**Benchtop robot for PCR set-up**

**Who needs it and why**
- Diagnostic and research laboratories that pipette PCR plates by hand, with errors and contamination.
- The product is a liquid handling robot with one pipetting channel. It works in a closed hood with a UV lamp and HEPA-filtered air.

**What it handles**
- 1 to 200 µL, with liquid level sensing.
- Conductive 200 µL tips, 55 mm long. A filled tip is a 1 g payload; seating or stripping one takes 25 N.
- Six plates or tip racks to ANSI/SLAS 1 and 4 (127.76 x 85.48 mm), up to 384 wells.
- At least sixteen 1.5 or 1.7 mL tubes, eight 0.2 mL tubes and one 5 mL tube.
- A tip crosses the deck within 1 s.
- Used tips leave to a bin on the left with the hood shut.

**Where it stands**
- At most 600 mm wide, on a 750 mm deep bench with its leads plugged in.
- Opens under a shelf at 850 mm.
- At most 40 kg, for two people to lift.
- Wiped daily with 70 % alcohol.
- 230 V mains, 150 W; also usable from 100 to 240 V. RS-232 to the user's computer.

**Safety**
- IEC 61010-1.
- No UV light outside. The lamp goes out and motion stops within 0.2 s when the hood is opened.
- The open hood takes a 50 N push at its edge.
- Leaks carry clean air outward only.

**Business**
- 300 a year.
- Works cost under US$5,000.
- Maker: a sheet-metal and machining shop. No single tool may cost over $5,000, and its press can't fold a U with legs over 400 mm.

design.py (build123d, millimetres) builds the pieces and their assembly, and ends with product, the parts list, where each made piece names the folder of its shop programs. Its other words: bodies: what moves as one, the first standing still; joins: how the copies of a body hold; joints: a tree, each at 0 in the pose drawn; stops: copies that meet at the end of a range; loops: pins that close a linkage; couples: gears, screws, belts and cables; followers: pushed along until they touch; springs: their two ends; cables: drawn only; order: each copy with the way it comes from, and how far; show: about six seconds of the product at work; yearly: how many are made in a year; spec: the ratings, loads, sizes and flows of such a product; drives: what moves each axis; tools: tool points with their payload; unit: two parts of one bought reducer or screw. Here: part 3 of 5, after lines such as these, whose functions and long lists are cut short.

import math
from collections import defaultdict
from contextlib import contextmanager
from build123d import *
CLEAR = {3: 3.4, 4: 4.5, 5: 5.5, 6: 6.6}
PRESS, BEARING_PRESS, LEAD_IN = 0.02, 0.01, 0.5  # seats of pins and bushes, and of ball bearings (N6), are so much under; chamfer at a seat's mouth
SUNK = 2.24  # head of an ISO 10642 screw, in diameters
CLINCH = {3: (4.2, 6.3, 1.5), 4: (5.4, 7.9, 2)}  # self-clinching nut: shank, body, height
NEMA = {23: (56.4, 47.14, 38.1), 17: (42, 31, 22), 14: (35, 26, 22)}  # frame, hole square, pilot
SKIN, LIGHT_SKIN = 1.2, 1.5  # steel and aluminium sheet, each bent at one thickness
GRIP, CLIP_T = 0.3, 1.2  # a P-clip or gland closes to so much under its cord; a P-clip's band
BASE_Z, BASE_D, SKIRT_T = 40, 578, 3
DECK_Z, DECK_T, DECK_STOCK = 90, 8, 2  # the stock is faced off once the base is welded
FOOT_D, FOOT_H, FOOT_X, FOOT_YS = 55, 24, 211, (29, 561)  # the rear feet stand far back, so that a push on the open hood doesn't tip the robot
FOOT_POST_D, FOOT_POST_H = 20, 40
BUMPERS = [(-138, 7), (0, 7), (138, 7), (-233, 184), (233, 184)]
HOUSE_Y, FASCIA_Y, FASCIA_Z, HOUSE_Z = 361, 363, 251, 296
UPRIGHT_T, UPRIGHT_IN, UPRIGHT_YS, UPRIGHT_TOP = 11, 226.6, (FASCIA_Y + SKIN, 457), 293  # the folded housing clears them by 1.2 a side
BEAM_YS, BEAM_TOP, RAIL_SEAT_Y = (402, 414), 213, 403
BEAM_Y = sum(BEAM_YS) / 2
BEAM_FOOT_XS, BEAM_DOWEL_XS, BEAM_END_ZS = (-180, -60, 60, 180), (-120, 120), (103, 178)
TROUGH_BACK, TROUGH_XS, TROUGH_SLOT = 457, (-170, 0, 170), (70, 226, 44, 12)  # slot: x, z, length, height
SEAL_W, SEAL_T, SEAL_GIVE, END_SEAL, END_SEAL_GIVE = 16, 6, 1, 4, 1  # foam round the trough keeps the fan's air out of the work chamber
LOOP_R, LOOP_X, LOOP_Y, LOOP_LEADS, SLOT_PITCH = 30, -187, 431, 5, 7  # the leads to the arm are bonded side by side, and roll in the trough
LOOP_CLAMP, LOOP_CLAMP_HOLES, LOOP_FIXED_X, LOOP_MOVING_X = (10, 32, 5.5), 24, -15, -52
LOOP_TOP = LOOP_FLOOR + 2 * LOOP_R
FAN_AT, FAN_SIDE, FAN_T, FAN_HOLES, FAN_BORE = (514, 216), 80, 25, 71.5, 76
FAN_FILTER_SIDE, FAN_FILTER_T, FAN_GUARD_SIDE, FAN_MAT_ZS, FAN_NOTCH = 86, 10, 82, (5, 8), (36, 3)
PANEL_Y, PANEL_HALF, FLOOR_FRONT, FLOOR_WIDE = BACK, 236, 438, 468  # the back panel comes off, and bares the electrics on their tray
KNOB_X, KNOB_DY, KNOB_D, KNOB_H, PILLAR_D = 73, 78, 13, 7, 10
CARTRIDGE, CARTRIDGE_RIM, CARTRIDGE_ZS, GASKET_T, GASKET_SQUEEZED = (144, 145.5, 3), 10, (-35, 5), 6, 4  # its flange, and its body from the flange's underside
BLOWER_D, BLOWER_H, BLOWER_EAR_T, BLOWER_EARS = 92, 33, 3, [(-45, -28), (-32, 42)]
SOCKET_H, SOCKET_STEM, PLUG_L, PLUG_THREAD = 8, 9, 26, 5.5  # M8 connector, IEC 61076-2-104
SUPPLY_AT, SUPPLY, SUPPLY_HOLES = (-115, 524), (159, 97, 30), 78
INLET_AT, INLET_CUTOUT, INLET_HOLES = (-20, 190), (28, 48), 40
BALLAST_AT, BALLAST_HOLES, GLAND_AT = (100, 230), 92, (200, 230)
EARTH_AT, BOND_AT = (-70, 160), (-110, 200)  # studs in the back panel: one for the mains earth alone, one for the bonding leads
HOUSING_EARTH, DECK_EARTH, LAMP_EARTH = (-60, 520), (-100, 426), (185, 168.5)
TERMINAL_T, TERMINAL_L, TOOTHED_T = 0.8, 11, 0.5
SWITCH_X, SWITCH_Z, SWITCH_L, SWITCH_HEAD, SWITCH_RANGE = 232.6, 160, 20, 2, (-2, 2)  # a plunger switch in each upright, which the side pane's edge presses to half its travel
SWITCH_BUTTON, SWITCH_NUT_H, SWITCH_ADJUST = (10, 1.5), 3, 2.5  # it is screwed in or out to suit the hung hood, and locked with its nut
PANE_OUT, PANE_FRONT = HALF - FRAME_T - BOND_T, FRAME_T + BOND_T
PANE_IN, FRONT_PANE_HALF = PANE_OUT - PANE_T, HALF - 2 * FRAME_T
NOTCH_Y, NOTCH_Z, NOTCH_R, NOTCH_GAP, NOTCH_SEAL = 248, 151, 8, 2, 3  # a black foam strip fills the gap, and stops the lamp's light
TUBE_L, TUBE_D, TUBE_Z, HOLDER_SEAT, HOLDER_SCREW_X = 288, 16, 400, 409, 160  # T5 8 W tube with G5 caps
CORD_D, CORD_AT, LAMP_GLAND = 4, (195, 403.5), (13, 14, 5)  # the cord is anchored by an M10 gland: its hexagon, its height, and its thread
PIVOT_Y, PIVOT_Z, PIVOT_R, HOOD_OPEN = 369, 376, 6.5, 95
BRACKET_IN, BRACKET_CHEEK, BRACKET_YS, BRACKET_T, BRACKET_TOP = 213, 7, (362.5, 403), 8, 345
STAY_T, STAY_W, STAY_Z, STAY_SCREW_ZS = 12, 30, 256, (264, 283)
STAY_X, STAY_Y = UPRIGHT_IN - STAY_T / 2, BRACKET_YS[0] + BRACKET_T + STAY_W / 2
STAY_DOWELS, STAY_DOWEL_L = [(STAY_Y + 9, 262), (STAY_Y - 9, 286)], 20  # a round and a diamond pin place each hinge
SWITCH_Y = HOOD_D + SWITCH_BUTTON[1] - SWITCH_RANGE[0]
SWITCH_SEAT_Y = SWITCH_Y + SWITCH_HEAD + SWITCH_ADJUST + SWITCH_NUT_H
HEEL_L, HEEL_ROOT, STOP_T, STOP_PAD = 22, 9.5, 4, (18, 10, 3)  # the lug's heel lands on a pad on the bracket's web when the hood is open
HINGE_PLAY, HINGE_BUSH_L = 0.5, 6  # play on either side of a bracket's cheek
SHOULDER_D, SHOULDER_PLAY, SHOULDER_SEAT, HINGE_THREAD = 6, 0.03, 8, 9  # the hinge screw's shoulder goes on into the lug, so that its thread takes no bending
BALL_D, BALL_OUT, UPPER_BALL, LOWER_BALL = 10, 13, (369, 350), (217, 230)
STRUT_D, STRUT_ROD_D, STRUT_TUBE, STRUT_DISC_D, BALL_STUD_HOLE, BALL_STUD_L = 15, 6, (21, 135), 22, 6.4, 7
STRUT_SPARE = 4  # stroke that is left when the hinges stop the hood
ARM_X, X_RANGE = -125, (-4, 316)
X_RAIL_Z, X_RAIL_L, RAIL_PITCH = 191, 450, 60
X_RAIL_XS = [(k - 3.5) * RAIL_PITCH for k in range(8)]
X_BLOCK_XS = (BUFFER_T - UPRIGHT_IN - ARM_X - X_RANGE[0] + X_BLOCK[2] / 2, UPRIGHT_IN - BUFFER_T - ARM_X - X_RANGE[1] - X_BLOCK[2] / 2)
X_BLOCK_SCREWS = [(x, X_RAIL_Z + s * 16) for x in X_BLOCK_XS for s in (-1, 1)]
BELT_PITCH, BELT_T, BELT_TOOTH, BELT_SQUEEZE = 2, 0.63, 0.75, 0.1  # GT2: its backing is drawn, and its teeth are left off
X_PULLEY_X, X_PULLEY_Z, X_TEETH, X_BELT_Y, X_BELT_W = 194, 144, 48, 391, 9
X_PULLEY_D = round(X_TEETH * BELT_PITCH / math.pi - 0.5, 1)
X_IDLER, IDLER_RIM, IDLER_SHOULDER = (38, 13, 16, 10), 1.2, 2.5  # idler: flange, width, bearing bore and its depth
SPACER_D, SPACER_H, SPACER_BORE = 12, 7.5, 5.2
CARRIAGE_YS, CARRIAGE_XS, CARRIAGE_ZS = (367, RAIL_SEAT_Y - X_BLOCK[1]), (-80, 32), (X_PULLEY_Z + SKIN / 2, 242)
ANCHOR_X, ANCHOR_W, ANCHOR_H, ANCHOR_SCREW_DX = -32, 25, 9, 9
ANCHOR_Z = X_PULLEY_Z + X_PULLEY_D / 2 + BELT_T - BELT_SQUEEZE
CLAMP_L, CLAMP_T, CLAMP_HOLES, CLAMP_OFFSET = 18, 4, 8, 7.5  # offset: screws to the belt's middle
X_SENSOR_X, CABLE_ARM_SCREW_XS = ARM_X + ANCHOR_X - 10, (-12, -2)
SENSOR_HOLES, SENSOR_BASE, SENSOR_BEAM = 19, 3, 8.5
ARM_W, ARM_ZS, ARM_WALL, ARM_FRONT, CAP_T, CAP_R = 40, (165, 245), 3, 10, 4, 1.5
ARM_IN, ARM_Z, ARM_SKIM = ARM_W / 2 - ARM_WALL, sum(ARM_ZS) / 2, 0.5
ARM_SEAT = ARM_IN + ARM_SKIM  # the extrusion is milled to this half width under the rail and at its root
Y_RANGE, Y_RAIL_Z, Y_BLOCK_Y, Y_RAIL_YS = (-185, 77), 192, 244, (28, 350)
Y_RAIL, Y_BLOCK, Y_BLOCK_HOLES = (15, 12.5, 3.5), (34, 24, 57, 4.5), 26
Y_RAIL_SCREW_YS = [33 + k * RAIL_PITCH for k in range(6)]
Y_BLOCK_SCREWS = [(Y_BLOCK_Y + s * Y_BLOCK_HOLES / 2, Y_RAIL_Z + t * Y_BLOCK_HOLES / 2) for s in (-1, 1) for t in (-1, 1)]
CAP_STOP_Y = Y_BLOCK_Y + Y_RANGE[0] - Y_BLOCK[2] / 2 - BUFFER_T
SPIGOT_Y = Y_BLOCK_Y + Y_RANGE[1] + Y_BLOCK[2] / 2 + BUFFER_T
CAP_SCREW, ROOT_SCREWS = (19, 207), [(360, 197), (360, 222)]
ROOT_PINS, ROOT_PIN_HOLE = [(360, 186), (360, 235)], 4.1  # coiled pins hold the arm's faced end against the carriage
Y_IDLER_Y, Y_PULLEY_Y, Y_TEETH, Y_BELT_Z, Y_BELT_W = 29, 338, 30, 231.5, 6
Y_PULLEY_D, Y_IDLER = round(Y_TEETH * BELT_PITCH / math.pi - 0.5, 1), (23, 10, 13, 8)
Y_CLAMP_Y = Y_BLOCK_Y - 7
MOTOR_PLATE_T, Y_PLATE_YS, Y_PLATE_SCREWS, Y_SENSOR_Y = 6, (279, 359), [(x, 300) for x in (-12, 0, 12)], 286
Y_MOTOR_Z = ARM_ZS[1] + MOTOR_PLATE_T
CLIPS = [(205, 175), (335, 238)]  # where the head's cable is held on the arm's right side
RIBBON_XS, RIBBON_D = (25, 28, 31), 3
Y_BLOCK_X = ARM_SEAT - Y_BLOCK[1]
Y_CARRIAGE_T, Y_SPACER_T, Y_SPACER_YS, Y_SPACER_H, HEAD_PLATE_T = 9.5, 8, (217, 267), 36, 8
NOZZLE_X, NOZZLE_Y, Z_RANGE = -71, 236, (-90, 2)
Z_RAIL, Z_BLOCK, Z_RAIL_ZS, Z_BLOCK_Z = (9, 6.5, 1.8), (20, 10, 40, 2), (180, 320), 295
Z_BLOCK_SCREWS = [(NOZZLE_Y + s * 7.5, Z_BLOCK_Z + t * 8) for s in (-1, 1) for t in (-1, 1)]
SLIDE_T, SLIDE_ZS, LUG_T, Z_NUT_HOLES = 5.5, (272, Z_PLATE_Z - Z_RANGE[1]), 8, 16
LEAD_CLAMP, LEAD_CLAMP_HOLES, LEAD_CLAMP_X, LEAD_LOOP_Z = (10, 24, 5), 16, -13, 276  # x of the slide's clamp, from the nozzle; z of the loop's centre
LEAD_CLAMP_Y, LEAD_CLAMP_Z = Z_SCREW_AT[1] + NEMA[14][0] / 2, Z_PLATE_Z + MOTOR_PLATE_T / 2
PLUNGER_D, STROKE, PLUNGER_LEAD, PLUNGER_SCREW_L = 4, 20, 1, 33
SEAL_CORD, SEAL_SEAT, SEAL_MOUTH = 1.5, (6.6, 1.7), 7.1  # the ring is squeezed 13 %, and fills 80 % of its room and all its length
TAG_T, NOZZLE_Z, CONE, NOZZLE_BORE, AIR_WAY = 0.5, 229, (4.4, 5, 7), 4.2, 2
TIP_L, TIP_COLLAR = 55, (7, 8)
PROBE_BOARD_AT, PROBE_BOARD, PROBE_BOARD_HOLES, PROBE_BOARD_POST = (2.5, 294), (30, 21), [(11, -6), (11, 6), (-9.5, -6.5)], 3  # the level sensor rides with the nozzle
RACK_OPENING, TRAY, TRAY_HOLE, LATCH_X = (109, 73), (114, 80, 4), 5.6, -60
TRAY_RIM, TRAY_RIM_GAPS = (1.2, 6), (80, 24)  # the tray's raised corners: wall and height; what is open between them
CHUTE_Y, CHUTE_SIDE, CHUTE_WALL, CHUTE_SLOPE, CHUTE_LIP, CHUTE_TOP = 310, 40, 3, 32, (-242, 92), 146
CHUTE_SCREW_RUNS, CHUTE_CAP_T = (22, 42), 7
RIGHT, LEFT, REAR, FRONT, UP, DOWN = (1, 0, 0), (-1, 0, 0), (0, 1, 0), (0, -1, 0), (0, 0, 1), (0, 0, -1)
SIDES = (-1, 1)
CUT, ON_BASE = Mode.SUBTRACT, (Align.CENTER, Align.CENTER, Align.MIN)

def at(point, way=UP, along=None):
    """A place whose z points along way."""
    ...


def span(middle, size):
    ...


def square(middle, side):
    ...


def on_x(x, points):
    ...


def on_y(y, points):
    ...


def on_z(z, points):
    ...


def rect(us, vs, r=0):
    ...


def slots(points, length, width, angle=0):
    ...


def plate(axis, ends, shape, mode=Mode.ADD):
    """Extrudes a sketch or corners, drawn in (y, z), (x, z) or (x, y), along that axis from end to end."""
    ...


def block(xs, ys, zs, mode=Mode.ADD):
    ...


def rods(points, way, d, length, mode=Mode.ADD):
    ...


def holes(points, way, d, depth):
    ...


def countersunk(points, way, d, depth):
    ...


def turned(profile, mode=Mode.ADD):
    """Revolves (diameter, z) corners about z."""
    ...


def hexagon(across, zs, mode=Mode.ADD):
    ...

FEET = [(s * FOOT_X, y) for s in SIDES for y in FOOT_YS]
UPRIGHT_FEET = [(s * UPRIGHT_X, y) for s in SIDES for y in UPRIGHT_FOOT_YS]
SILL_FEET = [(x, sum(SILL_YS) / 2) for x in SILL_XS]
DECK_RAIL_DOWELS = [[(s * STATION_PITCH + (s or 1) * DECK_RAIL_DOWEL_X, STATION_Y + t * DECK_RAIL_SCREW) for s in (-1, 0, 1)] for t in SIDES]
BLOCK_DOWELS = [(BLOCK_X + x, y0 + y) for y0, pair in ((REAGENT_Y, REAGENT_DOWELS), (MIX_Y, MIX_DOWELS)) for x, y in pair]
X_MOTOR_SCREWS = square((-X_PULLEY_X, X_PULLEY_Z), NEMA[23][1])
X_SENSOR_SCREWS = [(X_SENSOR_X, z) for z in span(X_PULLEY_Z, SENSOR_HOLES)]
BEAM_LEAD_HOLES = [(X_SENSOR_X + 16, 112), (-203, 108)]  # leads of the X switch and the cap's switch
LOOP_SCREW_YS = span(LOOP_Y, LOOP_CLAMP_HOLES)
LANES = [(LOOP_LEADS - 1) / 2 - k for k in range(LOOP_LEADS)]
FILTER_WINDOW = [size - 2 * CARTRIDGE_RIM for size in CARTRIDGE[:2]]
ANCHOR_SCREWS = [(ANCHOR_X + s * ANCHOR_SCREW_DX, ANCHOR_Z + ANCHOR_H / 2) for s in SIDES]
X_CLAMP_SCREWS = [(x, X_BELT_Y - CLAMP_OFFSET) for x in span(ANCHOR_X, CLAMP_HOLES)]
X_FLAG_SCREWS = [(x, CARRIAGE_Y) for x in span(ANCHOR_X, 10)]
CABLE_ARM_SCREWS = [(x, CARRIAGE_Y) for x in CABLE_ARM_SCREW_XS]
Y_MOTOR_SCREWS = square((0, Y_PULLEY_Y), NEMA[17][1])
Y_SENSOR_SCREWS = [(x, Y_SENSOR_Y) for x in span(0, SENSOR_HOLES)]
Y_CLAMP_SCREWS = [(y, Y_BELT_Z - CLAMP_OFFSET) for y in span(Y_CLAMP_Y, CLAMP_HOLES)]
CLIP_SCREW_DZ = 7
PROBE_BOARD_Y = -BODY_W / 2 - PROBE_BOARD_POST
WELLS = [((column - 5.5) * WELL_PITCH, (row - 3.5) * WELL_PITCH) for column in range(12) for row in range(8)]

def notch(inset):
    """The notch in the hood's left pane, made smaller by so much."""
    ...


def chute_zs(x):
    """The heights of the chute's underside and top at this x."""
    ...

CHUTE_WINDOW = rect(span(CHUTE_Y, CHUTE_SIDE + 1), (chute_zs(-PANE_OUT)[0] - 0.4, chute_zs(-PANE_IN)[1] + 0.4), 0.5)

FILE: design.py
def make_chute_seal():
    """Fills the pane's window round the tube, against the lamp's light."""
    outer, inner = ([(x, z) for z in chute_zs(x)] for x in (-PANE_OUT, -PANE_IN))
    with BuildPart() as seal:
        plate("x", (-PANE_OUT, -PANE_IN), CHUTE_WINDOW)
        plate("y", span(CHUTE_Y, CHUTE_SIDE), outer + inner[::-1], CUT)
    return seal.part


def make_notch_seal():
    with BuildPart() as seal:
        plate("x", (-PANE_OUT, -PANE_IN), notch(NOTCH_GAP - NOTCH_SEAL))
        plate("x", (-PANE_OUT, -PANE_IN), notch(NOTCH_GAP), CUT)
    return seal.part


# ================================================================ standard parts
KEYS = {3: (2.5, 2), 4: (3, 2.5), 5: (4, 3), 6: (5, 4)}  # hexagon keys of cap screws and of low heads
NUTS = {3: (5.5, 2.4), 4: (7, 3.2), 5: (8, 4.7), 10: (16, 8.4)}


def make_screw(standard, d, length):
    """z = 0 is the face that bears on the work, or the top of a countersunk or headless screw."""
    shank = [(0, -length), (0.77 * d, -length), (d, 0.12 * d - length)]
    cap = {3: 5.5, 4: 7, 5: 8.5, 6: 10}[d]
    with BuildPart() as screw:
        if standard == "ISO4762":
            turned(shank + [(d, 0), (cap, 0), (cap, 0.9 * d), (0.9 * cap, d), (0, d)])
            hexagon(KEYS[d][0], (0.45 * d, d), CUT)
        elif standard == "ISO7380":
            turned(shank + [(d, 0), (1.9 * d, 0), (1.9 * d, 0.08 * d), (1.72 * d, 0.22 * d), (0.77 * d, 0.55 * d), (0, 0.55 * d)])
            hexagon(KEYS[d][1], (0.2 * d, d), CUT)
        elif standard == "ISO7045":
            turned(shank + [(d, 0), (2 * d, 0), (2 * d, 0.35 * d), (1.22 * d, 0.775 * d), (0, 0.775 * d)])
            for sizes in ((d, 0.2 * d), (0.2 * d, d)):
                block(span(0, sizes[0]), span(0, sizes[1]), (0.35 * d, d), CUT)
        elif standard == "ISO10642":
            turned(shank + [(d, (1 - SUNK) * d / 2), (SUNK * d, 0), (0, 0)])
            hexagon(KEYS[d][1], (-0.4 * d, 0), CUT)
        else:
            turned(shank + [(d, 0), (0, 0)])
            hexagon(d / 2, (-0.39 * length, 0), CUT)
    return screw.part


def make_nut(d, domed=False):
    across, height = (NUTS[d][0], 4) if domed else NUTS[d]
    with BuildPart() as nut:
        hexagon(across, (0, height))
        if domed:
            turned([(0, height), (7.6, height), (7.6, 10, 3.7), (0, 10)])
        holes([(0, 0, 0)], UP, d, 6 if domed else height)
    return nut.part


def make_lock_nut(d, height):
    across, metal = NUTS[d]
    with BuildPart() as nut:
        hexagon(across, (0, metal))
        turned([(0, metal), (0.94 * across, metal), (0.8 * across, height), (0, height)])
        holes([(0, 0, 0)], UP, d, height)
    return nut.part


def make_clinch_nut(d):
    shank, body, height = CLINCH[d]
    with BuildPart() as nut:
        turned([(d, -0.9), (shank, -0.9), (shank, 0), (body, 0), (body, height), (d, height)])
    return nut.part


def make_pin(d, length):
    with BuildPart() as pin:
        turned([(0, 0), (0.8 * d, 0), (d, 0.1 * d), (d, length - 0.1 * d), (0.8 * d, length), (0, length)])
    return pin.part


def make_diamond_pin(d, length, shank=8):
    """Its head is relieved along x, the line to its round fellow."""
    land, waist, past = 0.12 * d, 0.4 * d, d / 2 + 0.1
    with BuildPart() as pin:
        add(make_pin(d, length))
        for s in SIDES:
            plate("z", (shank, length), [(s * land, -past), (s * waist, 0), (s * land, past), (s * d, past), (s * d, -past)], CUT)
    return pin.part

def make_coiled_pin():
    """As it sits, sprung into its hole."""
    with BuildPart() as pin:
        add(make_pin(ROOT_PIN_HOLE + PRESS, ARM_W))
        holes([(0, 0, 0)], UP, 2.4, ARM_W)
    return pin.part


def make_tapping_screw():
    with BuildPart() as screw:
        turned([(0, -13), (0.6, -13), (2.9, -10.7), (2.9, 0), (5.5, 0), (5.5, 1.4), (3.6, 2.4), (0, 2.4)])
        for sizes in ((2.9, 0.6), (0.6, 2.9)):
            block(span(0, sizes[0]), span(0, sizes[1]), (1.1, 2.4), CUT)
    return screw.part


def make_stud():
    with BuildPart() as stud:
        turned([(0, 0), (4, 0), (4, 11.5), (3.1, 12), (0, 12)])
    return stud.part


def make_buffer(d, height):
    with BuildPart() as buffer:
        turned([(0, 0), (d, 0), (0.84 * d, -height), (0, -height)])
    return buffer.part


def make_stop_pad():
    wide, high, t = STOP_PAD
    with BuildPart() as pad:
        plate("y", (0, t), rect(span(0, wide), (0, high), 1))
    return pad.part


def make_seal():
    with BuildPart() as seal:
        Torus((PLUNGER_D + SEAL_CORD) / 2, SEAL_CORD / 2)
    return seal.part


def make_grommet(wall, bore):
    with BuildPart() as grommet:
        turned([(bore, -1.5), (12, -1.5), (12, 0), (9, 0), (9, wall), (10.4, wall), (9.4, wall + 1.5), (bore, wall + 1.5)])
    return grommet.part


def make_edge_grommet():
    length, height = TROUGH_SLOT[2:]
    with BuildPart() as grommet:
        plate("z", (-1, SKIN + 1), slots([(0, 0)], length + 4, height + 4))
        plate("z", (0, SKIN), slots([(0, 0)], length + 4, height + 4), CUT)
        plate("z", (0, SKIN), slots([(0, 0)], length, height))
        holes([(lane * SLOT_PITCH, 0, -1) for lane in LANES], UP, RIBBON_D, SKIN + 2)
    return grommet.part


def make_gland():
    with BuildPart() as gland:
        hexagon(15, (0, 3.5))
        turned([(0, -8), (12, -8), (12, 5.5), (16.7, 5.5), (16.7, 16), (12, 22), (0, 22)])
        holes([(0, 0, -8)], UP, 5, 30)
    return gland.part


def make_lamp_gland():
    """z = 0 is its seat; its cap is drawn tight on the cord."""
    across, long, stem = LAMP_GLAND
    with BuildPart() as gland:
        hexagon(across, (0, 3))
        turned([(0, -stem), (9, -stem), (10, 0.5 - stem), (10, 4), (across - 1, 4), (across - 1, long, 3.5), (0, long)])
        hexagon(across, (4, 9))
        holes([(0, 0, -stem)], UP, CORD_D - GRIP, stem + long)
    return gland.part


def make_thin_nut(d, across, height):
    with BuildPart() as nut:
        hexagon(across, (0, height))
        holes([(0, 0, 0)], UP, d, height)
    return nut.part


def make_ring_terminal(bore, d, t):
    with BuildPart() as terminal:
        rods([(0, 0, 0)], UP, d, t)
        block((0, d / 2 + 7), span(0, 3), (0, t))
        holes([(0, 0, 0)], UP, bore, t)
    return terminal.part


def make_foot():
    with BuildPart() as foot:
        turned([(0, 0), (FOOT_D, 0, 2), (FOOT_D, FOOT_H, 2), (10, FOOT_H), (10, 60), (8.5, 61), (0, 61)])
        hexagon(14, (FOOT_H, FOOT_H + 6))
    return foot.part


def make_knob():
    with BuildPart() as knob:
        turned([(0, -10), (3.2, -10), (4, -9.5), (4, 0), (9, 0), (9, 2), (KNOB_D, 3), (KNOB_D, KNOB_H, 1), (0, KNOB_H)])
        with PolarLocations(KNOB_D / 2 + 0.2, 16):
            with Locations((0, 0, 2)):
                Cylinder(0.6, KNOB_H, align=ON_BASE, mode=CUT)
    return knob.part


SHOULDER_END = -BRACKET_CHEEK - HINGE_PLAY - SHOULDER_SEAT


def make_shoulder_screw():
    """z = 0 is the bracket's outer face."""
    d, root, tip = SHOULDER_D - SHOULDER_PLAY, SHOULDER_END, SHOULDER_END - HINGE_THREAD
    with BuildPart() as screw:
        turned([(0, tip), (4, tip), (5, tip + 0.5), (5, root), (d - 0.2, root), (d, root + 1), (d, HINGE_PLAY), (10, HINGE_PLAY), (10, 4.5), (9, 5), (0, 5)])
        hexagon(3, (2, 5), CUT)
    return screw.part


# ================================================================ bought units
X_SHAFT, Y_SHAFT = 6.35, 5
X_BLOCK_TAPS = [(0, z - X_RAIL_Z) for _, z in X_BLOCK_SCREWS[:2]], 5, 7  # places, thread, depth
Y_BLOCK_TAPS = square((0, 0), Y_BLOCK_HOLES), 4, 6
Z_BLOCK_TAPS = [(z - Z_BLOCK_Z, y - NOZZLE_Y) for y, z in Z_BLOCK_SCREWS], 3, 3
Y_RAIL_TAPS = [y - sum(Y_RAIL_YS) / 2 for y in Y_RAIL_SCREW_YS]


def rail_section(width, height, groove, play=0):
    """Across y, up z, with a ball groove in each flank."""
    w, h, g = width / 2 + play, height + play, 0.4 * groove
    right = [(w, 0), (w, height - groove - g + play), (w - g + play / 2, height - groove), (w, height - groove + g - play), (w, h)]
    return right + [(-y, z) for y, z in reversed(right)]


def make_rail(size, length, screws, bore=None):
    """Along x on z = 0; bore: (hole, counterbore, its depth), or None if it is tapped M5 from below."""
    with BuildPart() as rail:
        plate("x", span(0, length), rail_section(*size))
        if bore:
            holes([(x, 0, 0) for x in screws], UP, bore[0], size[1])
            holes([(x, 0, size[1]) for x in screws], DOWN, *bore[1:])
        else:
            holes([(x, 0, 0) for x in screws], UP, 5, 7)
    return rail.part


def make_rail_block(rail, size, screws, d, depth):
    width, height, length, gap = size
    with BuildPart() as carriage:
        block(span(0, 0.72 * length), span(0, width), (gap, height))
        block(span(0, length), span(0, width - 1), (gap, height - 0.6))  # end caps with their seals
        plate("x", span(0, length), rail_section(*rail, play=0.05), CUT)
        holes(on_z(height, screws), DOWN, d, depth)
    return carriage.part


def make_motor(frame, length, shaft):
    """A stepper's stator and end bells, with its socket on +x; z = 0 is its face."""
    side, pattern, pilot = NEMA[frame]
    half, corner = side / 2, side / 10
    with BuildPart() as motor:
        for zs, c in (((-length, 9 - length), corner), ((9 - length, -8), 1.6 * corner), ((-8, 0), corner)):
            plate("z", zs, [(s * u, s * v) for s in SIDES for u, v in ((half, c - half), (half, half - c), (half - c, half), (c - half, half))])
        if frame == 23:
            plate("z", (-5, 0), rect((-half, half), (-half, half), 4))
            for x, y in square((0, 0), side):
                plate("z", (-length, -5), rect(span(x, 19), span(y, 19), 4), CUT)
            holes(on_z(0, square((0, 0), pattern)), DOWN, 5, 5)
        else:
            holes(on_z(0, square((0, 0), pattern)), DOWN, 3, 4.5)
        rods([(0, 0, 0)], UP, pilot, 2)
        block((half, half + 5), span(0, 14), (1 - length, 8 - length))
        holes([(0, 0, 2)], DOWN, shaft + 0.1, length)
        holes([(0, 0, -8)], DOWN, 0.6 * side + 0.4, length - 16)
    return motor.part


def make_rotor(frame, length, shaft, reach, flat=True):
    with BuildPart() as rotor:
        rods([(0, 0, 2.05 - length)], UP, shaft, length - 2.05 + reach)
        rods([(0, 0, -8.05)], DOWN, 0.6 * NEMA[frame][0], length - 16.1)
        if flat:
            block((shaft / 2 - 0.5, shaft), span(0, shaft), (5, reach), CUT)
    return rotor.part


def make_pulley(d, teeth, flange_d, width, bore):
    """z = 0 is the middle of the teeth; the hub, with its set screw along x, lies below."""
    hub = -width / 2 - 1
    with BuildPart() as pulley:
        rods([(0, 0, -width / 2)], UP, d, width)
        with PolarLocations(d / 2 - 0.15, teeth):
            Cylinder(0.58, width, mode=CUT)
        rods([(0, 0, hub), (0, 0, width / 2)], UP, flange_d, 1)
        rods([(0, 0, hub)], DOWN, 16, 7.5)
        holes([(0, 0, hub - 7.5)], UP, bore, width + 9.5)
        holes([(0, 0, hub - 4)], RIGHT, 3, 8)
    return pulley.part


def make_belt(d, centres, width):
    with BuildPart() as belt:
        plate("z", span(0, width), slots([(0, 0)], centres + d + 2 * BELT_T, d + 2 * BELT_T))
        plate("z", span(0, width), slots([(0, 0)], centres + d, d), CUT)
    return belt.part


def make_lead_nut():
    with BuildPart() as nut:
        plate("z", (-3.5, 0), slots([(0, 0)], 22, 11, 90))
        rods([(0, 0, -10)], UP, 9, 10 + LUG_T - 0.5)
        holes([(0, 0, -10)], UP, 6.1, 10 + LUG_T)
        holes([(0, y, 0) for y in span(0, Z_NUT_HOLES)], DOWN, CLEAR[3], 3.5)
    return nut.part


def make_home_switch():
    with BuildPart() as switch:
        plate("z", (0, SENSOR_BASE), slots([(0, 0)], 25, 6.4))
        block(span(0, 12.6), span(0, 6.4), (0, 11))
        block(span(0, 3.2), span(0, 6.4), (SENSOR_BASE, 11), CUT)
        holes([(x, 0, 0) for x in span(0, SENSOR_HOLES)], UP, 3.3, SENSOR_BASE)
    return switch.part


def make_hood_switch():
    """z = 0 is the face of its hexagon."""
    end = -SWITCH_HEAD - SWITCH_L
    with BuildPart() as switch:
        hexagon(8, (-SWITCH_HEAD, 0))
        turned([(0, end), (5, end), (6, end + 0.5), (6, 0), (0, 0)])
        holes([(0, 0, 0)], DOWN, 3.1, 10)
    return switch.part


def make_switch_plunger():
    (d, t), under = SWITCH_BUTTON, -SWITCH_RANGE[0]
    with BuildPart() as plunger:
        turned([(0, -8), (3, -8), (3, under), (d, under), (d, under + t, 0.5), (0, under + t)])
    return plunger.part


def make_flat_clamp(size, pitch, leads, flush=False):
    """A bridge whose legs stand on z = 0; the flat cable runs under it along x, a little squeezed."""
    long, wide, high = size
    with BuildPart() as clamp:
        plate("z", (0, high), rect(span(0, long), span(0, wide), 2))
        block(span(0, long), span(0, leads * RIBBON_D + 1), (0, RIBBON_D - 0.2), CUT)
        points = [(0, y, high) for y in span(0, pitch)]
        if flush:
            countersunk(points, DOWN, 3, high)
        else:
            holes(points, DOWN, CLEAR[3], high)
    return clamp.part


def make_ribbon_clip():
    """On z = 0, drawn shut; the cable runs along x through its slot, a little squeezed, and its screw lies toward -y."""
    with BuildPart() as clip:
        block(span(0, 8), (-CLIP_SCREW_DZ - 4, 3.2), (0, 2))
        block(span(0, 8), span(0, 6.4), (0, 14))
        block(span(0, 8), span(0, RIBBON_D - 0.2), (2.5, 13), CUT)
        holes([(0, -CLIP_SCREW_DZ, 0)], UP, CLEAR[3], 2)
    return clip.part


def clip_axis(cord, screw):
    """Where a P-clip holds its cord: beside the screw, and over the seat."""
    return 2 * screw + 1, (cord - GRIP) / 2 + CLIP_T


def make_p_clip(cord, screw):
    """On z = 0, drawn shut on a cord that runs along y."""
    (x, z), half = clip_axis(cord, screw), screw + 1
    with BuildPart() as clip:
        plate("z", (0, CLIP_T), rect((-half, x + 1), span(0, 2 * half), 1))
        rods([(x, -half, z)], REAR, 2 * z, 2 * half)
        holes([(x, -half, z)], REAR, cord - GRIP, 2 * half)
        holes([(0, 0, 0)], UP, CLEAR[screw], CLIP_T)
    return clip.part


def make_fan():
    with BuildPart() as fan:
        plate("z", (0, FAN_T), rect(span(0, FAN_SIDE), span(0, FAN_SIDE), 4))
        holes([(0, 0, 0)], UP, FAN_BORE, FAN_T)
        holes(on_z(0, square((0, 0), FAN_HOLES)), UP, CLEAR[4], FAN_T)
        rods([(0, 0, 2)], UP, 32, FAN_T - 2)
        with Locations((0, 0, FAN_T - 1)):
            with PolarLocations(FAN_BORE / 4 + 4, 4):
                Box(FAN_BORE / 2 - 7, 3, 2)
        with Locations((0, 0, 11)):
            with PolarLocations(25, 7):
                Box(22, 18, 1.2, rotation=(40, 0, 0))
    return fan.part


def fan_spokes():
    r = FAN_BORE / 2
    with BuildSketch() as spokes:
        Circle(9)
        with BuildLine(mode=Mode.PRIVATE) as sweep_line:
            RadiusArc((7, 0), (r * 0.5, r * 0.92), -26)
        vane = SlotArc(sweep_line.edges()[0], 3, mode=Mode.PRIVATE)
        with PolarLocations(0, 6):
            add(vane)
    return spokes.sketch


def make_fan_guard():
    spokes = fan_spokes()
    with BuildPart() as guard:
        plate("z", (0, FAN_MAT_ZS[0]), rect(span(0, FAN_GUARD_SIDE), span(0, FAN_GUARD_SIDE), 2))
        holes([(0, 0, 0)], UP, FAN_BORE, FAN_MAT_ZS[0])
        plate("z", (FAN_MAT_ZS[0] - 2, FAN_MAT_ZS[0]), spokes)
        countersunk(on_z(FAN_MAT_ZS[0], square((0, 0), FAN_HOLES)), DOWN, 4, FAN_MAT_ZS[0])
    return guard.part


def make_fan_retainer():
    """Clips over the guard, and comes off by hand for a new mat."""
    spokes = fan_spokes()
    with BuildPart() as retainer:
        plate("z", (0, FAN_FILTER_T), rect(span(0, FAN_FILTER_SIDE), span(0, FAN_FILTER_SIDE), 4))
        chamfer(retainer.edges().group_by(Axis.Z)[-1], 1.5)
        plate("z", (0, FAN_MAT_ZS[1]), rect(span(0, FAN_GUARD_SIDE), span(0, FAN_GUARD_SIDE), 2), CUT)
        for sizes in ((FAN_FILTER_SIDE, FAN_NOTCH[0]), (FAN_NOTCH[0], FAN_FILTER_SIDE)):
            block(span(0, sizes[0]), span(0, sizes[1]), (0, FAN_NOTCH[1]), CUT)
        holes([(0, 0, 0)], UP, FAN_BORE, FAN_FILTER_T)
        plate("z", (FAN_MAT_ZS[1], FAN_FILTER_T), spokes)
    return retainer.part


def make_fan_mat():
    with BuildPart() as mat:
        block(span(0, FAN_SIDE), span(0, FAN_SIDE), FAN_MAT_ZS)
    return mat.part


def make_blower():
    """Hangs by its ears at z = 0, draws there, and blows toward +x."""
    mouth, y, low = 52, -14, -BLOWER_H
    with BuildPart() as blower:
        rods([(0, 0, 0)], DOWN, BLOWER_D, BLOWER_H)
        block((0, mouth), span(y, 58), (low, 0))
        rods(on_z(0, BLOWER_EARS), DOWN, 20, BLOWER_EAR_T)
        holes([(0, 0, -2)], DOWN, BLOWER_D - 4, BLOWER_H - 4)
        block((0, mouth), span(y, 54), (low + 2, -2), CUT)
        holes([(0, 0, 0)], DOWN, 56, 2)
        rods([(0, 0, low + 2)], UP, 32, 18)
        rods([(0, 0, low + 2)], UP, 74, 2)
        with Locations((0, 0, low + 16)):
            with PolarLocations(32, 18):
                Box(9, 1, 25, rotation=(0, 0, 25))
        holes(on_z(0, BLOWER_EARS), DOWN, CLEAR[4], BLOWER_EAR_T)
    return blower.part


def make_blower_socket():
    """z = 0 is its seat, which has a seal of its own."""
    with BuildPart() as socket:
        hexagon(11, (0, SOCKET_H))
        turned([(0, -SOCKET_STEM), (7, -SOCKET_STEM), (8, 0.5 - SOCKET_STEM), (8, 0), (0, 0)])
        holes([(0, 0, SOCKET_H)], DOWN, 8, PLUG_THREAD + 0.5)
    return socket.part


def make_blower_plug():
    """z = 0 is the underside of its locking ring."""
    with BuildPart() as body:
        turned([(0, -PLUG_THREAD), (7, -PLUG_THREAD), (8, 0.5 - PLUG_THREAD), (8, 0), (10, 0), (10, 8), (9, 8), (9, PLUG_L - 8), (5, PLUG_L), (0, PLUG_L)])
    return body.part


def make_cartridge():
    """z = 0 is its flange's underside."""
    (length, width, t), (low, high) = CARTRIDGE, CARTRIDGE_ZS
    body, pack = ([size - less for size in FILTER_WINDOW] for less in (1, 7))
    with BuildPart() as cartridge:
        block(span(0, length), span(0, width), (0, t))
        plate("z", CARTRIDGE_ZS, rect(span(0, body[0]), span(0, body[1]), 3))
        block(span(0, pack[0]), span(0, pack[1]), CARTRIDGE_ZS, CUT)
        pleats = [((k / 22 - 0.5) * pack[0], high - 12 if k % 2 else low + 2) for k in range(23)]
        plate("y", span(0, pack[1]), pleats + [(x, z + 6) for x, z in reversed(pleats)])
    return cartridge.part


def make_supply():
    length, width, height = SUPPLY
    with BuildPart() as supply:
        block(span(0, length), span(0, width), (0, height))
        block((length / 2 - 16, length / 2), span(0, width - 4), (6, height), CUT)
        block((length / 2 - 14, length / 2 - 2), span(0, 68), (6, 19))  # terminal strip
        plate("z", (height - 1, height), slots([(10 * k - 8, y) for k in range(-6, 7) for y in (-22, 22)], 34, 4, 90), CUT)
        holes([(x, 0, 0) for x in span(0, SUPPLY_HOLES)], UP, 3, 3.5)
    return supply.part


def make_inlet():
    width, height = INLET_CUTOUT
    with BuildPart() as inlet:
        plate("z", (0, 3), rect(span(0, INLET_HOLES + 10), span(0, height + 6), 3))
        plate("z", (-45, 0), rect(span(0, width - 0.4), span(0, height - 0.4), 1))
        plate("z", (-14, 3), [(-12, -21), (12, -21), (12, -9), (8, -5), (-8, -5), (-12, -9)], CUT)
        for x, y in ((-7, -15), (7, -15), (0, -11)):
            block(span(x, 2), span(y, 4), (-14, -1))
        block(span(0, 24), (-2, 6), (3, 4))  # fuse drawer
        block(span(0, 19), (10, 21), (3, 6))  # rocker
        holes([(x, 0, 0) for x in span(0, INLET_HOLES)], UP, CLEAR[3], 3)
    return inlet.part


def make_ballast():
    with BuildPart() as ballast:
        plate("z", (0, 24), rect(span(0, 80), span(0, 40), 2))
        plate("z", (0, 4), rect(span(0, BALLAST_HOLES + 10), span(0, 16), 3))
        holes([(x, 0, 0) for x in span(0, BALLAST_HOLES)], UP, CLEAR[3], 4)
    return ballast.part


def make_uv_tube():
    with BuildPart() as tube:
        rods([(-TUBE_L / 2, 0, 0)], RIGHT, TUBE_D, TUBE_L)
        rods([(-TUBE_L / 2 - 7, 0, z) for z in span(0, 4.75)], RIGHT, 2.4, TUBE_L + 14)
    return tube.part


def make_lamp_holder():
    """x = 0 meets the tube's end; z = 0 is its seat."""
    axis, ear = TUBE_Z - HOLDER_SEAT, HOLDER_SCREW_X - TUBE_L / 2
    with BuildPart() as holder:
        plate("x", (0.3, 10), [(-9, 0), (9, 0), (9, axis - 8, 6), (-9, axis - 8, 6)])
        block((10, ear + 5), span(0, 12), (-2, 0))
        plate("x", (0, 7.3), slots([(0, axis - 10 + 4.75 / 2)], 22.4, 2.4, 90), CUT)
        holes([(ear, 0, 0)], DOWN, CLEAR[3], 2)
    return holder.part


STRUT_L = math.dist(UPPER_BALL, LOWER_BALL)
STRUT_WAY = Vector(0, LOWER_BALL[0] - UPPER_BALL[0], LOWER_BALL[1] - UPPER_BALL[1]).normalized()
BALL_R = math.dist(LOWER_BALL, (PIVOT_Y, PIVOT_Z))
BALL_OPEN = math.atan2(LOWER_BALL[1] - PIVOT_Z, LOWER_BALL[0] - PIVOT_Y) - math.radians(HOOD_OPEN)
STRUT_OUT = math.dist(UPPER_BALL, (PIVOT_Y + BALL_R * math.cos(BALL_OPEN), PIVOT_Z + BALL_R * math.sin(BALL_OPEN))) - STRUT_L


def ball_socket(z, way):
    """A plastic end fitting, open toward -x, with the band of its spring clip."""
    with Locations((0, 0, z)):
        Sphere(9)
    rods([(0, 0, z)], way, 12, STRUT_TUBE[0])
    rods([(0, 0, z)], LEFT, 16, 6)
    rods([(0, 0, z - 2)], UP, 19, 4)
    block((-12, -6), span(0, 20), span(z, 20), CUT)
    with Locations((0, 0, z)):
        Sphere(BALL_D / 2 + 0.05, mode=CUT)
    holes([(0, 0, z)], LEFT, 8, 7)


def make_strut_tube():
    """From its ball at z = 0 along z."""
    top, end = STRUT_TUBE
    with BuildPart() as tube:
        turned([(0, top), (STRUT_D, top, 2), (STRUT_D, end - 14), (STRUT_D - 1, end - 13), (STRUT_D, end - 12), (STRUT_D, end, 2), (0, end)])
        ball_socket(0, UP)
        holes([(0, 0, top + 3)], UP, 12.1, end - top - 19)
        holes([(0, 0, end)], DOWN, STRUT_ROD_D + 0.1, 16)
    return tube.part


def make_strut_rod():
    piston = STRUT_TUBE[1] - 16 - STRUT_OUT - STRUT_SPARE
    with BuildPart() as rod:
        rods([(0, 0, piston)], UP, STRUT_ROD_D, STRUT_L - 10 - piston)
        rods([(0, 0, piston)], DOWN, 12, 8)
        ball_socket(STRUT_L, DOWN)
    return rod.part


def make_ball_stud():
    with BuildPart() as stud:
        turned([(0, -BALL_STUD_L), (5, -BALL_STUD_L), (6, 0.5 - BALL_STUD_L), (6, BALL_OUT - 3), (0, BALL_OUT - 3)])
        hexagon(11, (0, 4))
        with Locations((0, 0, BALL_OUT)):
            Sphere(BALL_D / 2)
    return stud.part


def make_chute_cap():
    """Along x like the chute. It closes the mouth while the lamp burns, and is pulled off for a run; its ribs are drawn as they sit in the tube."""
    bore = CHUTE_SIDE - 2 * CHUTE_WALL + 0.06
    with BuildPart() as cap:
        plate("x", (-CHUTE_CAP_T, 0), rect(span(0, CHUTE_SIDE), span(0, CHUTE_SIDE), 2))
        plate("x", (0, 10), rect(span(0, bore - 3), span(0, bore - 3), 2))
        for rib in (3, 6, 9):
            plate("x", span(rib, 1), rect(span(0, bore), span(0, bore), 2))
        plate("x", (0, 10), rect(span(0, bore - 6), span(0, bore - 6), 1), CUT)
        plate("x", (-CHUTE_CAP_T - 6, -CHUTE_CAP_T), slots([(0, 0)], 34, 6))
        holes([(-CHUTE_CAP_T - 3.5, -12, -3)], UP, 2.5, 6)
        holes([(0, 0, 0)], LEFT, 2.4, CHUTE_CAP_T - 1.5)  # drilled for the magnet's screw
    return cap.part


def tip_outline(z=0):
    d, collar = TIP_COLLAR
    return [(d, z), (d, z - collar), (5.3, z - collar), (1, z - TIP_L)]


def make_tip():
    """z = 0 is its rim; its mouth is the nozzle's cone."""
    small, large, cone = CONE
    with BuildPart() as tip:
        turned(tip_outline() + [(0.5, -TIP_L), (small, -cone - 1), (small - 0.04, -cone), (large - 0.04, 0)])
    return tip.part


def tray_body():
    (length, width, t), (wall, rim), (along, across) = TRAY, TRAY_RIM, TRAY_RIM_GAPS
    plate("z", (0, t + rim), rect(span(0, length), span(0, width), 4))
    plate("z", (t, t + rim), rect(span(0, length - 2 * wall), span(0, width - 2 * wall), 4 - wall), CUT)
    for sizes in ((along, width), (length, across)):
        block(span(0, sizes[0]), span(0, sizes[1]), (t, t + rim), CUT)
    plate("z", (-3, 0), rect(span(0, RACK_OPENING[0] - 0.4), span(0, RACK_OPENING[1] - 0.4), 6.3))


def make_tip_tray():
    with BuildPart() as tray:
        tray_body()
        holes(on_z(-3, WELLS), UP, TRAY_HOLE, TRAY[2] + 3)
    return tray.part


BLACK_WELLS = 6  # of the filled tray's first column


def make_filled_tray():
    d, collar = TIP_COLLAR
    clear = WELLS[:8 - BLACK_WELLS] + WELLS[8:]
    with BuildPart() as tray:
        tray_body()
        holes(on_z(-3, WELLS[8 - BLACK_WELLS:8]), UP, TRAY_HOLE, TRAY[2] + 3)
        rods(on_z(TRAY[2], clear), UP, d, collar)
        with Locations(*[at(p, DOWN) for p in on_z(-3, clear)]):
            Cone(2.3, 0.5, 28, align=ON_BASE)
        holes(on_z(TRAY[2] + collar, clear), DOWN, CONE[1], collar)
    return tray.part


# ================================================================ assembly: each copy's place, its body, and the way it comes in
ARM, PIPETTOR = Pos(ARM_X, 0, 0), Pos(ARM_X + NOZZLE_X, NOZZLE_Y, 0)
HERE = Location()
PLACES, BODIES, ORDER, JOINS, FASTENERS = defaultdict(list), defaultdict(list, frame=[]), [], [], {}
open_steps = [ORDER]
STYLES = {"cap": "ISO4762", "button": "ISO7380", "pan": "ISO7045", "countersunk": "ISO10642", "set": "ISO4026"}


def copies(name, places, body="frame"):
    """Adds copies of a piece, and gives their names."""
    places = places if isinstance(places, list) else [places]
    names = [f"{name}-{len(PLACES[name]) + k + 1}" for k in range(len(places))]
    PLACES[name] += places
    BODIES[body] += names
    return names


def step(names, come=UP, travel=60, **words):
    way = {} if "path" in words or "in_place" in words else {"from": list(come), "travel": travel}
    open_steps[-1].append({"put": names, **way, **words} if open_steps[-1] else {"put": names})
    return names


def put(name, places, come=UP, travel=60, body="frame", **words):
    return step(copies(name, places, body), come, travel, **words)


def screws(style, d, length, points, come, body="frame", datum=HERE, **words):
    name = f"{style.capitalize()} screw M{d}x{length}"
    FASTENERS[name] = (STYLES[style], d, length)
    way = (Location(datum.position).inverse() * datum * Pos(*come)).position
    return put(name, [datum * at(p, come) for p in points], [round(v, 6) for v in way], length + 1, body, **words)


def join(names, other, how):
    JOINS.extend([name, other, how] for name in names)


@contextmanager
def group(name, come=UP, travel=60, **words):
    """Steps that are done on the bench; what they build then goes in as one."""
    open_steps.append([])
    yield
    steps = open_steps.pop()
    open_steps[-1].append({"group": name, "steps": steps})
    step(["@" + name], come, travel, **words)


def idler(name, sizes, bearing, place, axle, body, come):
    """Two bearings in a wheel, a spacer, and the screw through them; z = 0 of place is the wheel's open face."""
    wheel = put(name, place, body=name.lower())
    for z in (sizes[3] / 2, 0):
        outer = copies(f"Bearing {bearing} outer", place * Pos(0, 0, z), name.lower())
        step(outer + copies(f"Bearing {bearing} inner", place * Pos(0, 0, z), body), -Vector(come), 20)
        join(outer, wheel[0], "press")
    screws("cap", 5, axle, [(0, 0, 0)], DOWN, body, place)
    put("Idler spacer", place * Pos(0, 0, sizes[3]), come, 30, body)


def earth_point(seat, leads=1, screw=None, body="frame"):
    """Ring terminals on bare metal under a toothed washer, held by a nut on a clinched stud or by a screw of their own; z of seat points away from the metal."""
    out = [round(v, 6) for v in Plane(seat).z_dir]
    for k in range(leads):
        put("Earth terminal", seat * Rot(0, 0, 90 * k) * Pos(0, 0, k * TERMINAL_T), out, 15, body)
    put("Toothed washer", seat * Pos(0, 0, leads * TERMINAL_T), out, 15, body)
    if screw:
        screws("button", 4, screw, [(0, 0, leads * TERMINAL_T + TOOTHED_T)], UP, body, seat)
    else:
        put("Nut M4", seat * Pos(0, 0, leads * TERMINAL_T + TOOTHED_T), out, 15, body)


def loop_clamp(sheet, x, z, body="frame", datum=HERE):
    """Holds one end of the rolling loop on a sheet whose top is at z."""
    points = [(x, y) for y in LOOP_SCREW_YS]
    join(put("Clinch nut M3", [datum * at(p, DOWN) for p in on_z(z - SKIN, points)], DOWN, 10, body), sheet, "press")
    put("Loop clamp", datum * Pos(x, LOOP_Y, z), UP, 20, body)
    screws("button", 3, 8, on_z(z + LOOP_CLAMP[2], points), UP, body, datum)


def lead_clamp(x, body):
    """Holds one end of the slide's loop on a motor plate's rear edge."""
    put("Lead clamp", ARM * at((x, LEAD_CLAMP_Y, LEAD_CLAMP_Z), REAR, UP), REAR, 15, body)
    screws("countersunk", 3, 10, [(u, LEAD_CLAMP_Y + LEAD_CLAMP[2], LEAD_CLAMP_Z) for u in span(x, LEAD_CLAMP_HOLES)], REAR, body, ARM)


EARTH_SEAT, BOND_SEAT = (at((x, PANEL_Y - SKIN, z), FRONT, RIGHT) for x, z in (EARTH_AT, BOND_AT))
HOUSING_SEAT, DECK_SEAT, LAMP_SEAT = at((*HOUSING_EARTH, HOUSE_Z - SKIN), DOWN, LEFT), Pos(*DECK_EARTH, DECK_Z), at((*LAMP_EARTH, HOLDER_SEAT), DOWN, RIGHT)
PROBE_SEAT = PIPETTOR * at((PROBE_BOARD_AT[0], PROBE_BOARD_Y, PROBE_BOARD_AT[1]), FRONT, RIGHT)


def fit_base():
    put("Deck", HERE)
    join(put("Foot post", [Pos(x, y, DECK_Z - DECK_T - FOOT_POST_H) for x, y in FEET], DOWN), "Deck-1", "weld")  # TIG, from below
    join(put("Front skirt", HERE, FRONT, BASE_D), "Deck-1", "weld")  # TIG, stitched from below
    join(["Deck-1", "Front skirt-1"], put("Rear skirt", HERE, REAR, 220)[0], "weld")
    (diamonds, rounds), under = DECK_RAIL_DOWELS, DECK_Z - DECK_T
    join(put("Dowel 5x16", Pos(BEAM_DOWEL_XS[0], BEAM_Y, under)), "Deck-1", "press")
    join(put("Diamond pin", [Pos(BEAM_DOWEL_XS[1], BEAM_Y, under)] + [at(p, UP, REAR) for p in on_z(under, diamonds)]), "Deck-1", "press")
    join(put("Dowel 5x12", [Pos(x, y, under) for x, y in BLOCK_DOWELS + rounds]), "Deck-1", "press")
    join(put("Hood bumper", [at((x, y, DECK_Z), DOWN) for x, y in BUMPERS]), "Deck-1", "glue")


def fit_feet():
    put("Nut M10", [Pos(x, y, DECK_Z - DECK_T - FOOT_POST_H - NUTS[10][1]) for x, y in FEET], DOWN, 20)
    put("Foot", [Pos(x, y, 0) for x, y in FEET], DOWN)

def fit_x_axis():
    under, (front, rear) = DECK_Z - DECK_T, BEAM_YS
    put("Beam", HERE)
    join(put("Beam bush", [at(p, FRONT) for p in on_y(rear, BEAM_LEAD_HOLES)], REAR, 20), "Beam-1", "glue")
    earth_point(DECK_SEAT, screw=8)
    screws("cap", 6, 20, [(x, BEAM_Y, under) for x in BEAM_FOOT_XS], DOWN)
    seat = lambda x: at((x, RAIL_SEAT_Y, X_RAIL_Z), FRONT, RIGHT)
    put("X rail", seat(0), FRONT)
    screws("cap", 5, 16, [(x, RAIL_SEAT_Y - 7, X_RAIL_Z) for x in X_RAIL_XS], FRONT)
    for x in reversed(X_BLOCK_XS):
        put("X block", seat(ARM_X + x), LEFT, 160, "arm")
    for s, name in zip(SIDES, ("Left upright", "Right upright")):
        with group(name, (s, 0, 0)):
            put(name, HERE)
            join(put("Buffer", at((s * UPRIGHT_IN, CARRIAGE_YS[1] + 6.5, X_RAIL_Z), (s, 0, 0)), (-s, 0, 0)), name + "-1", "glue")
            low, high = (Vector(p) for p in on_x(s * (UPRIGHT_IN + STAY_DOWEL_L / 2), STAY_DOWELS))
            join(put("Dowel 4x20", at(low, (-s, 0, 0)), (-s, 0, 0), 20), name + "-1", "press")
            join(put("Diamond pin 4x20", at(high, (-s, 0, 0), low - high), (-s, 0, 0), 20), name + "-1", "press")
            put("Hinge stay", Pos(s * STAY_X, 0, 0), (-s, 0, 0), 20)
            screws("cap", 5, 20, [(s * (UPRIGHT_IN - STAY_T), STAY_Y, z) for z in STAY_SCREW_ZS], (-s, 0, 0))
            body, switch = name.split()[0].lower() + " switch", at((s * SWITCH_X, SWITCH_Y, SWITCH_Z), FRONT, UP)
            with group(body, FRONT, 25):
                step(copies("Hood switch", switch) + copies("Switch plunger", switch, body))
                put("Thin nut M6", at((s * SWITCH_X, SWITCH_SEAT_Y, SWITCH_Z), FRONT, UP), REAR, 25)
            join(put("End seal", Pos(s * (UPRIGHT_IN - END_SEAL / 2), 0, 0), (-s, 0, 0), 20), name + "-1", "glue")
        screws("countersunk", 5, 20, [(s * (UPRIGHT_IN + UPRIGHT_T), BEAM_Y, z) for z in BEAM_END_ZS], (s, 0, 0))
    screws("cap", 4, 16, on_z(under, UPRIGHT_FEET), DOWN)
    put("Sill", HERE)
    screws("cap", 4, 16, on_z(under, SILL_FEET), DOWN)
    with group("X drive", REAR):
        motor = at((-X_PULLEY_X, rear, X_PULLEY_Z), FRONT, DOWN)
        step(copies("X motor", motor) + copies("X rotor", motor, "x pulley"))
        pulley = motor * Pos(0, 0, rear - X_BELT_Y)
        put("X pulley", pulley, FRONT, 30, "x pulley")
        screws("set", 3, 5, [(X_SHAFT / 2 + 4.5, 0, -X_BELT_W / 2 - 5.5)], RIGHT, "x pulley", pulley)
    screws("cap", 4, 16, on_y(rear + 5, X_MOTOR_SCREWS), REAR)
    with group("X idler", FRONT):
        idler("X idler", X_IDLER, 625, at((X_PULLEY_X, front - SPACER_H - X_IDLER[3], X_PULLEY_Z), REAR), 40, "frame", REAR)
    put("Washer M5", at((X_PULLEY_X, rear, X_PULLEY_Z), REAR), REAR, 20)
    put("Lock nut M5", at((X_PULLEY_X, rear + 1, X_PULLEY_Z), REAR), REAR, 20)
    put("Home switch", at((X_SENSOR_X, front, X_PULLEY_Z), FRONT, UP), FRONT, 20)
    screws("button", 3, 8, on_y(front - SENSOR_BASE, X_SENSOR_SCREWS), FRONT)
    put("X belt", at((0, X_BELT_Y, X_PULLEY_Z), FRONT, RIGHT), in_place="threaded")
    put("Belt anchor", ARM, FRONT, body="arm")
    put("Belt clamp", ARM * Pos(ANCHOR_X, X_BELT_Y - CLAMP_OFFSET, X_PULLEY_Z + X_PULLEY_D / 2), body="arm", path=[[0, -60, 0]])
    screws("cap", 3, 14, on_z(ANCHOR_Z + ANCHOR_H, X_CLAMP_SCREWS), UP, "arm", ARM)
    with group("X carriage", FRONT):
        put("X carriage", ARM, body="arm")
        put("X flag", ARM, DOWN, 20, "arm")
        screws("button", 3, 6, on_z(CARRIAGE_ZS[0] - SKIN, X_FLAG_SCREWS), DOWN, "arm", ARM)
        with group("cable arm", UP, 20):
            put("Cable arm", ARM, body="arm")
            loop_clamp("Cable arm-1", LOOP_MOVING_X, LOOP_TOP, "arm", ARM)
        screws("button", 3, 6, on_z(CARRIAGE_ZS[1] + SKIN, CABLE_ARM_SCREWS), UP, "arm", ARM)
        join(put("Buffer", ARM * at((-2, SPIGOT_Y, Y_RAIL_Z), REAR), FRONT, 20, "arm"), "X carriage-1", "glue")
    screws("cap", 5, 12, on_y(CARRIAGE_YS[1] - 6, X_BLOCK_SCREWS), FRONT, "arm", ARM)
    screws("cap", 3, 14, on_y(CARRIAGE_YS[0], ANCHOR_SCREWS), FRONT, "arm", ARM)


def fit_arm():
    half, top = ARM_W / 2, ARM_ZS[1]
    with group("arm", FRONT):
        put("Arm tube", ARM, body="arm")
        seat, left = lambda y: ARM * at((ARM_SEAT, y, Y_RAIL_Z), LEFT, REAR), Y_BLOCK_X - Y_CARRIAGE_T
        put("Y rail", seat(sum(Y_RAIL_YS) / 2), LEFT, 60, "arm")
        screws("button", 5, 8, [(half, y, Y_RAIL_Z) for y in Y_RAIL_SCREW_YS], RIGHT, "arm", ARM)
        with group("Y carriage", REAR, 360):  # the belt is clamped on the bench, and the carriage draws it into the tube
            put("Y block", seat(Y_BLOCK_Y), body="head")
            put("Y carriage", ARM, LEFT, 20, "head")
            screws("countersunk", 4, 14, on_x(left, Y_BLOCK_SCREWS), LEFT, "head", ARM)
            put("Y belt", ARM * at((0, (Y_IDLER_Y + Y_PULLEY_Y) / 2, Y_BELT_Z), UP, REAR), body="arm", in_place="threaded")
            put("Belt clamp", ARM * at((-Y_PULLEY_D / 2, Y_CLAMP_Y, Y_BELT_Z - CLAMP_OFFSET), LEFT, FRONT), body="head", path=[[2, 0, 0], [0, 0, 30]])
            screws("countersunk", 3, 10, on_x(left, Y_CLAMP_SCREWS), LEFT, "head", ARM)
        with group("Y idler", path=[[0, 0, -12], [0, -50, 0]]):
            idler("Y idler", Y_IDLER, 695, ARM * Pos(0, Y_IDLER_Y, top - ARM_WALL - SPACER_H - Y_IDLER[3]), 25, "arm", UP)
        put("Wide washer M5", ARM * Pos(0, Y_IDLER_Y, top), body="arm")
        put("Dome nut M5", ARM * Pos(0, Y_IDLER_Y, top + 1.2), body="arm")
        with group("Y drive"):
            put("Y motor plate", ARM, body="arm")
            motor = ARM * at((0, Y_PULLEY_Y, Y_MOTOR_Z), DOWN, RIGHT)
            step(copies("Y motor", motor, "arm") + copies("Y rotor", motor, "y pulley"))
            screws("countersunk", 3, 10, on_z(top, Y_MOTOR_SCREWS), DOWN, "arm", ARM)
            pulley = motor * Pos(0, 0, Y_MOTOR_Z - Y_BELT_Z)
            put("Y pulley", pulley, DOWN, 30, "y pulley")
            screws("set", 3, 5, [(Y_SHAFT / 2 + 4.5, 0, -Y_BELT_W / 2 - 5.5)], RIGHT, "y pulley", pulley)
            put("Home switch", ARM * Pos(0, Y_SENSOR_Y, Y_MOTOR_Z), body="arm")
            screws("button", 3, 8, on_z(Y_MOTOR_Z + SENSOR_BASE, Y_SENSOR_SCREWS), UP, "arm", ARM)
        screws("button", 3, 10, on_z(Y_MOTOR_Z, Y_PLATE_SCREWS), UP, "arm", ARM)
        with group("arm cap", FRONT):
            put("Arm cap", ARM, body="arm")
            join(put("Buffer", ARM * at((-2, CAP_STOP_Y, Y_RAIL_Z), FRONT), REAR, 20, "arm"), "Arm cap-1", "glue")
        for s in SIDES:
            screws("countersunk", 3, 8, on_x(s * half, [CAP_SCREW]), (s, 0, 0), "arm", ARM)
        for y, z in CLIPS:
            rise = 1 if z > ARM_Z else -1
            put("Ribbon clip", ARM * at((half, y, z), RIGHT, (0, rise, 0)), RIGHT, 20, "arm")
            screws("button", 3, 5, [(half + 2, y, z - rise * CLIP_SCREW_DZ)], RIGHT, "arm", ARM)
    pins = put("Coiled pin", [ARM * at(p, RIGHT) for p in on_x(-half, ROOT_PINS)], RIGHT, ARM_W + 5, "arm")
    for piece in ("Arm tube-1", "X carriage-1"):
        join(pins, piece, "press")
    for s in SIDES:
        screws("button", 4, 10, on_x(s * half, ROOT_SCREWS), (s, 0, 0), "arm", ARM)
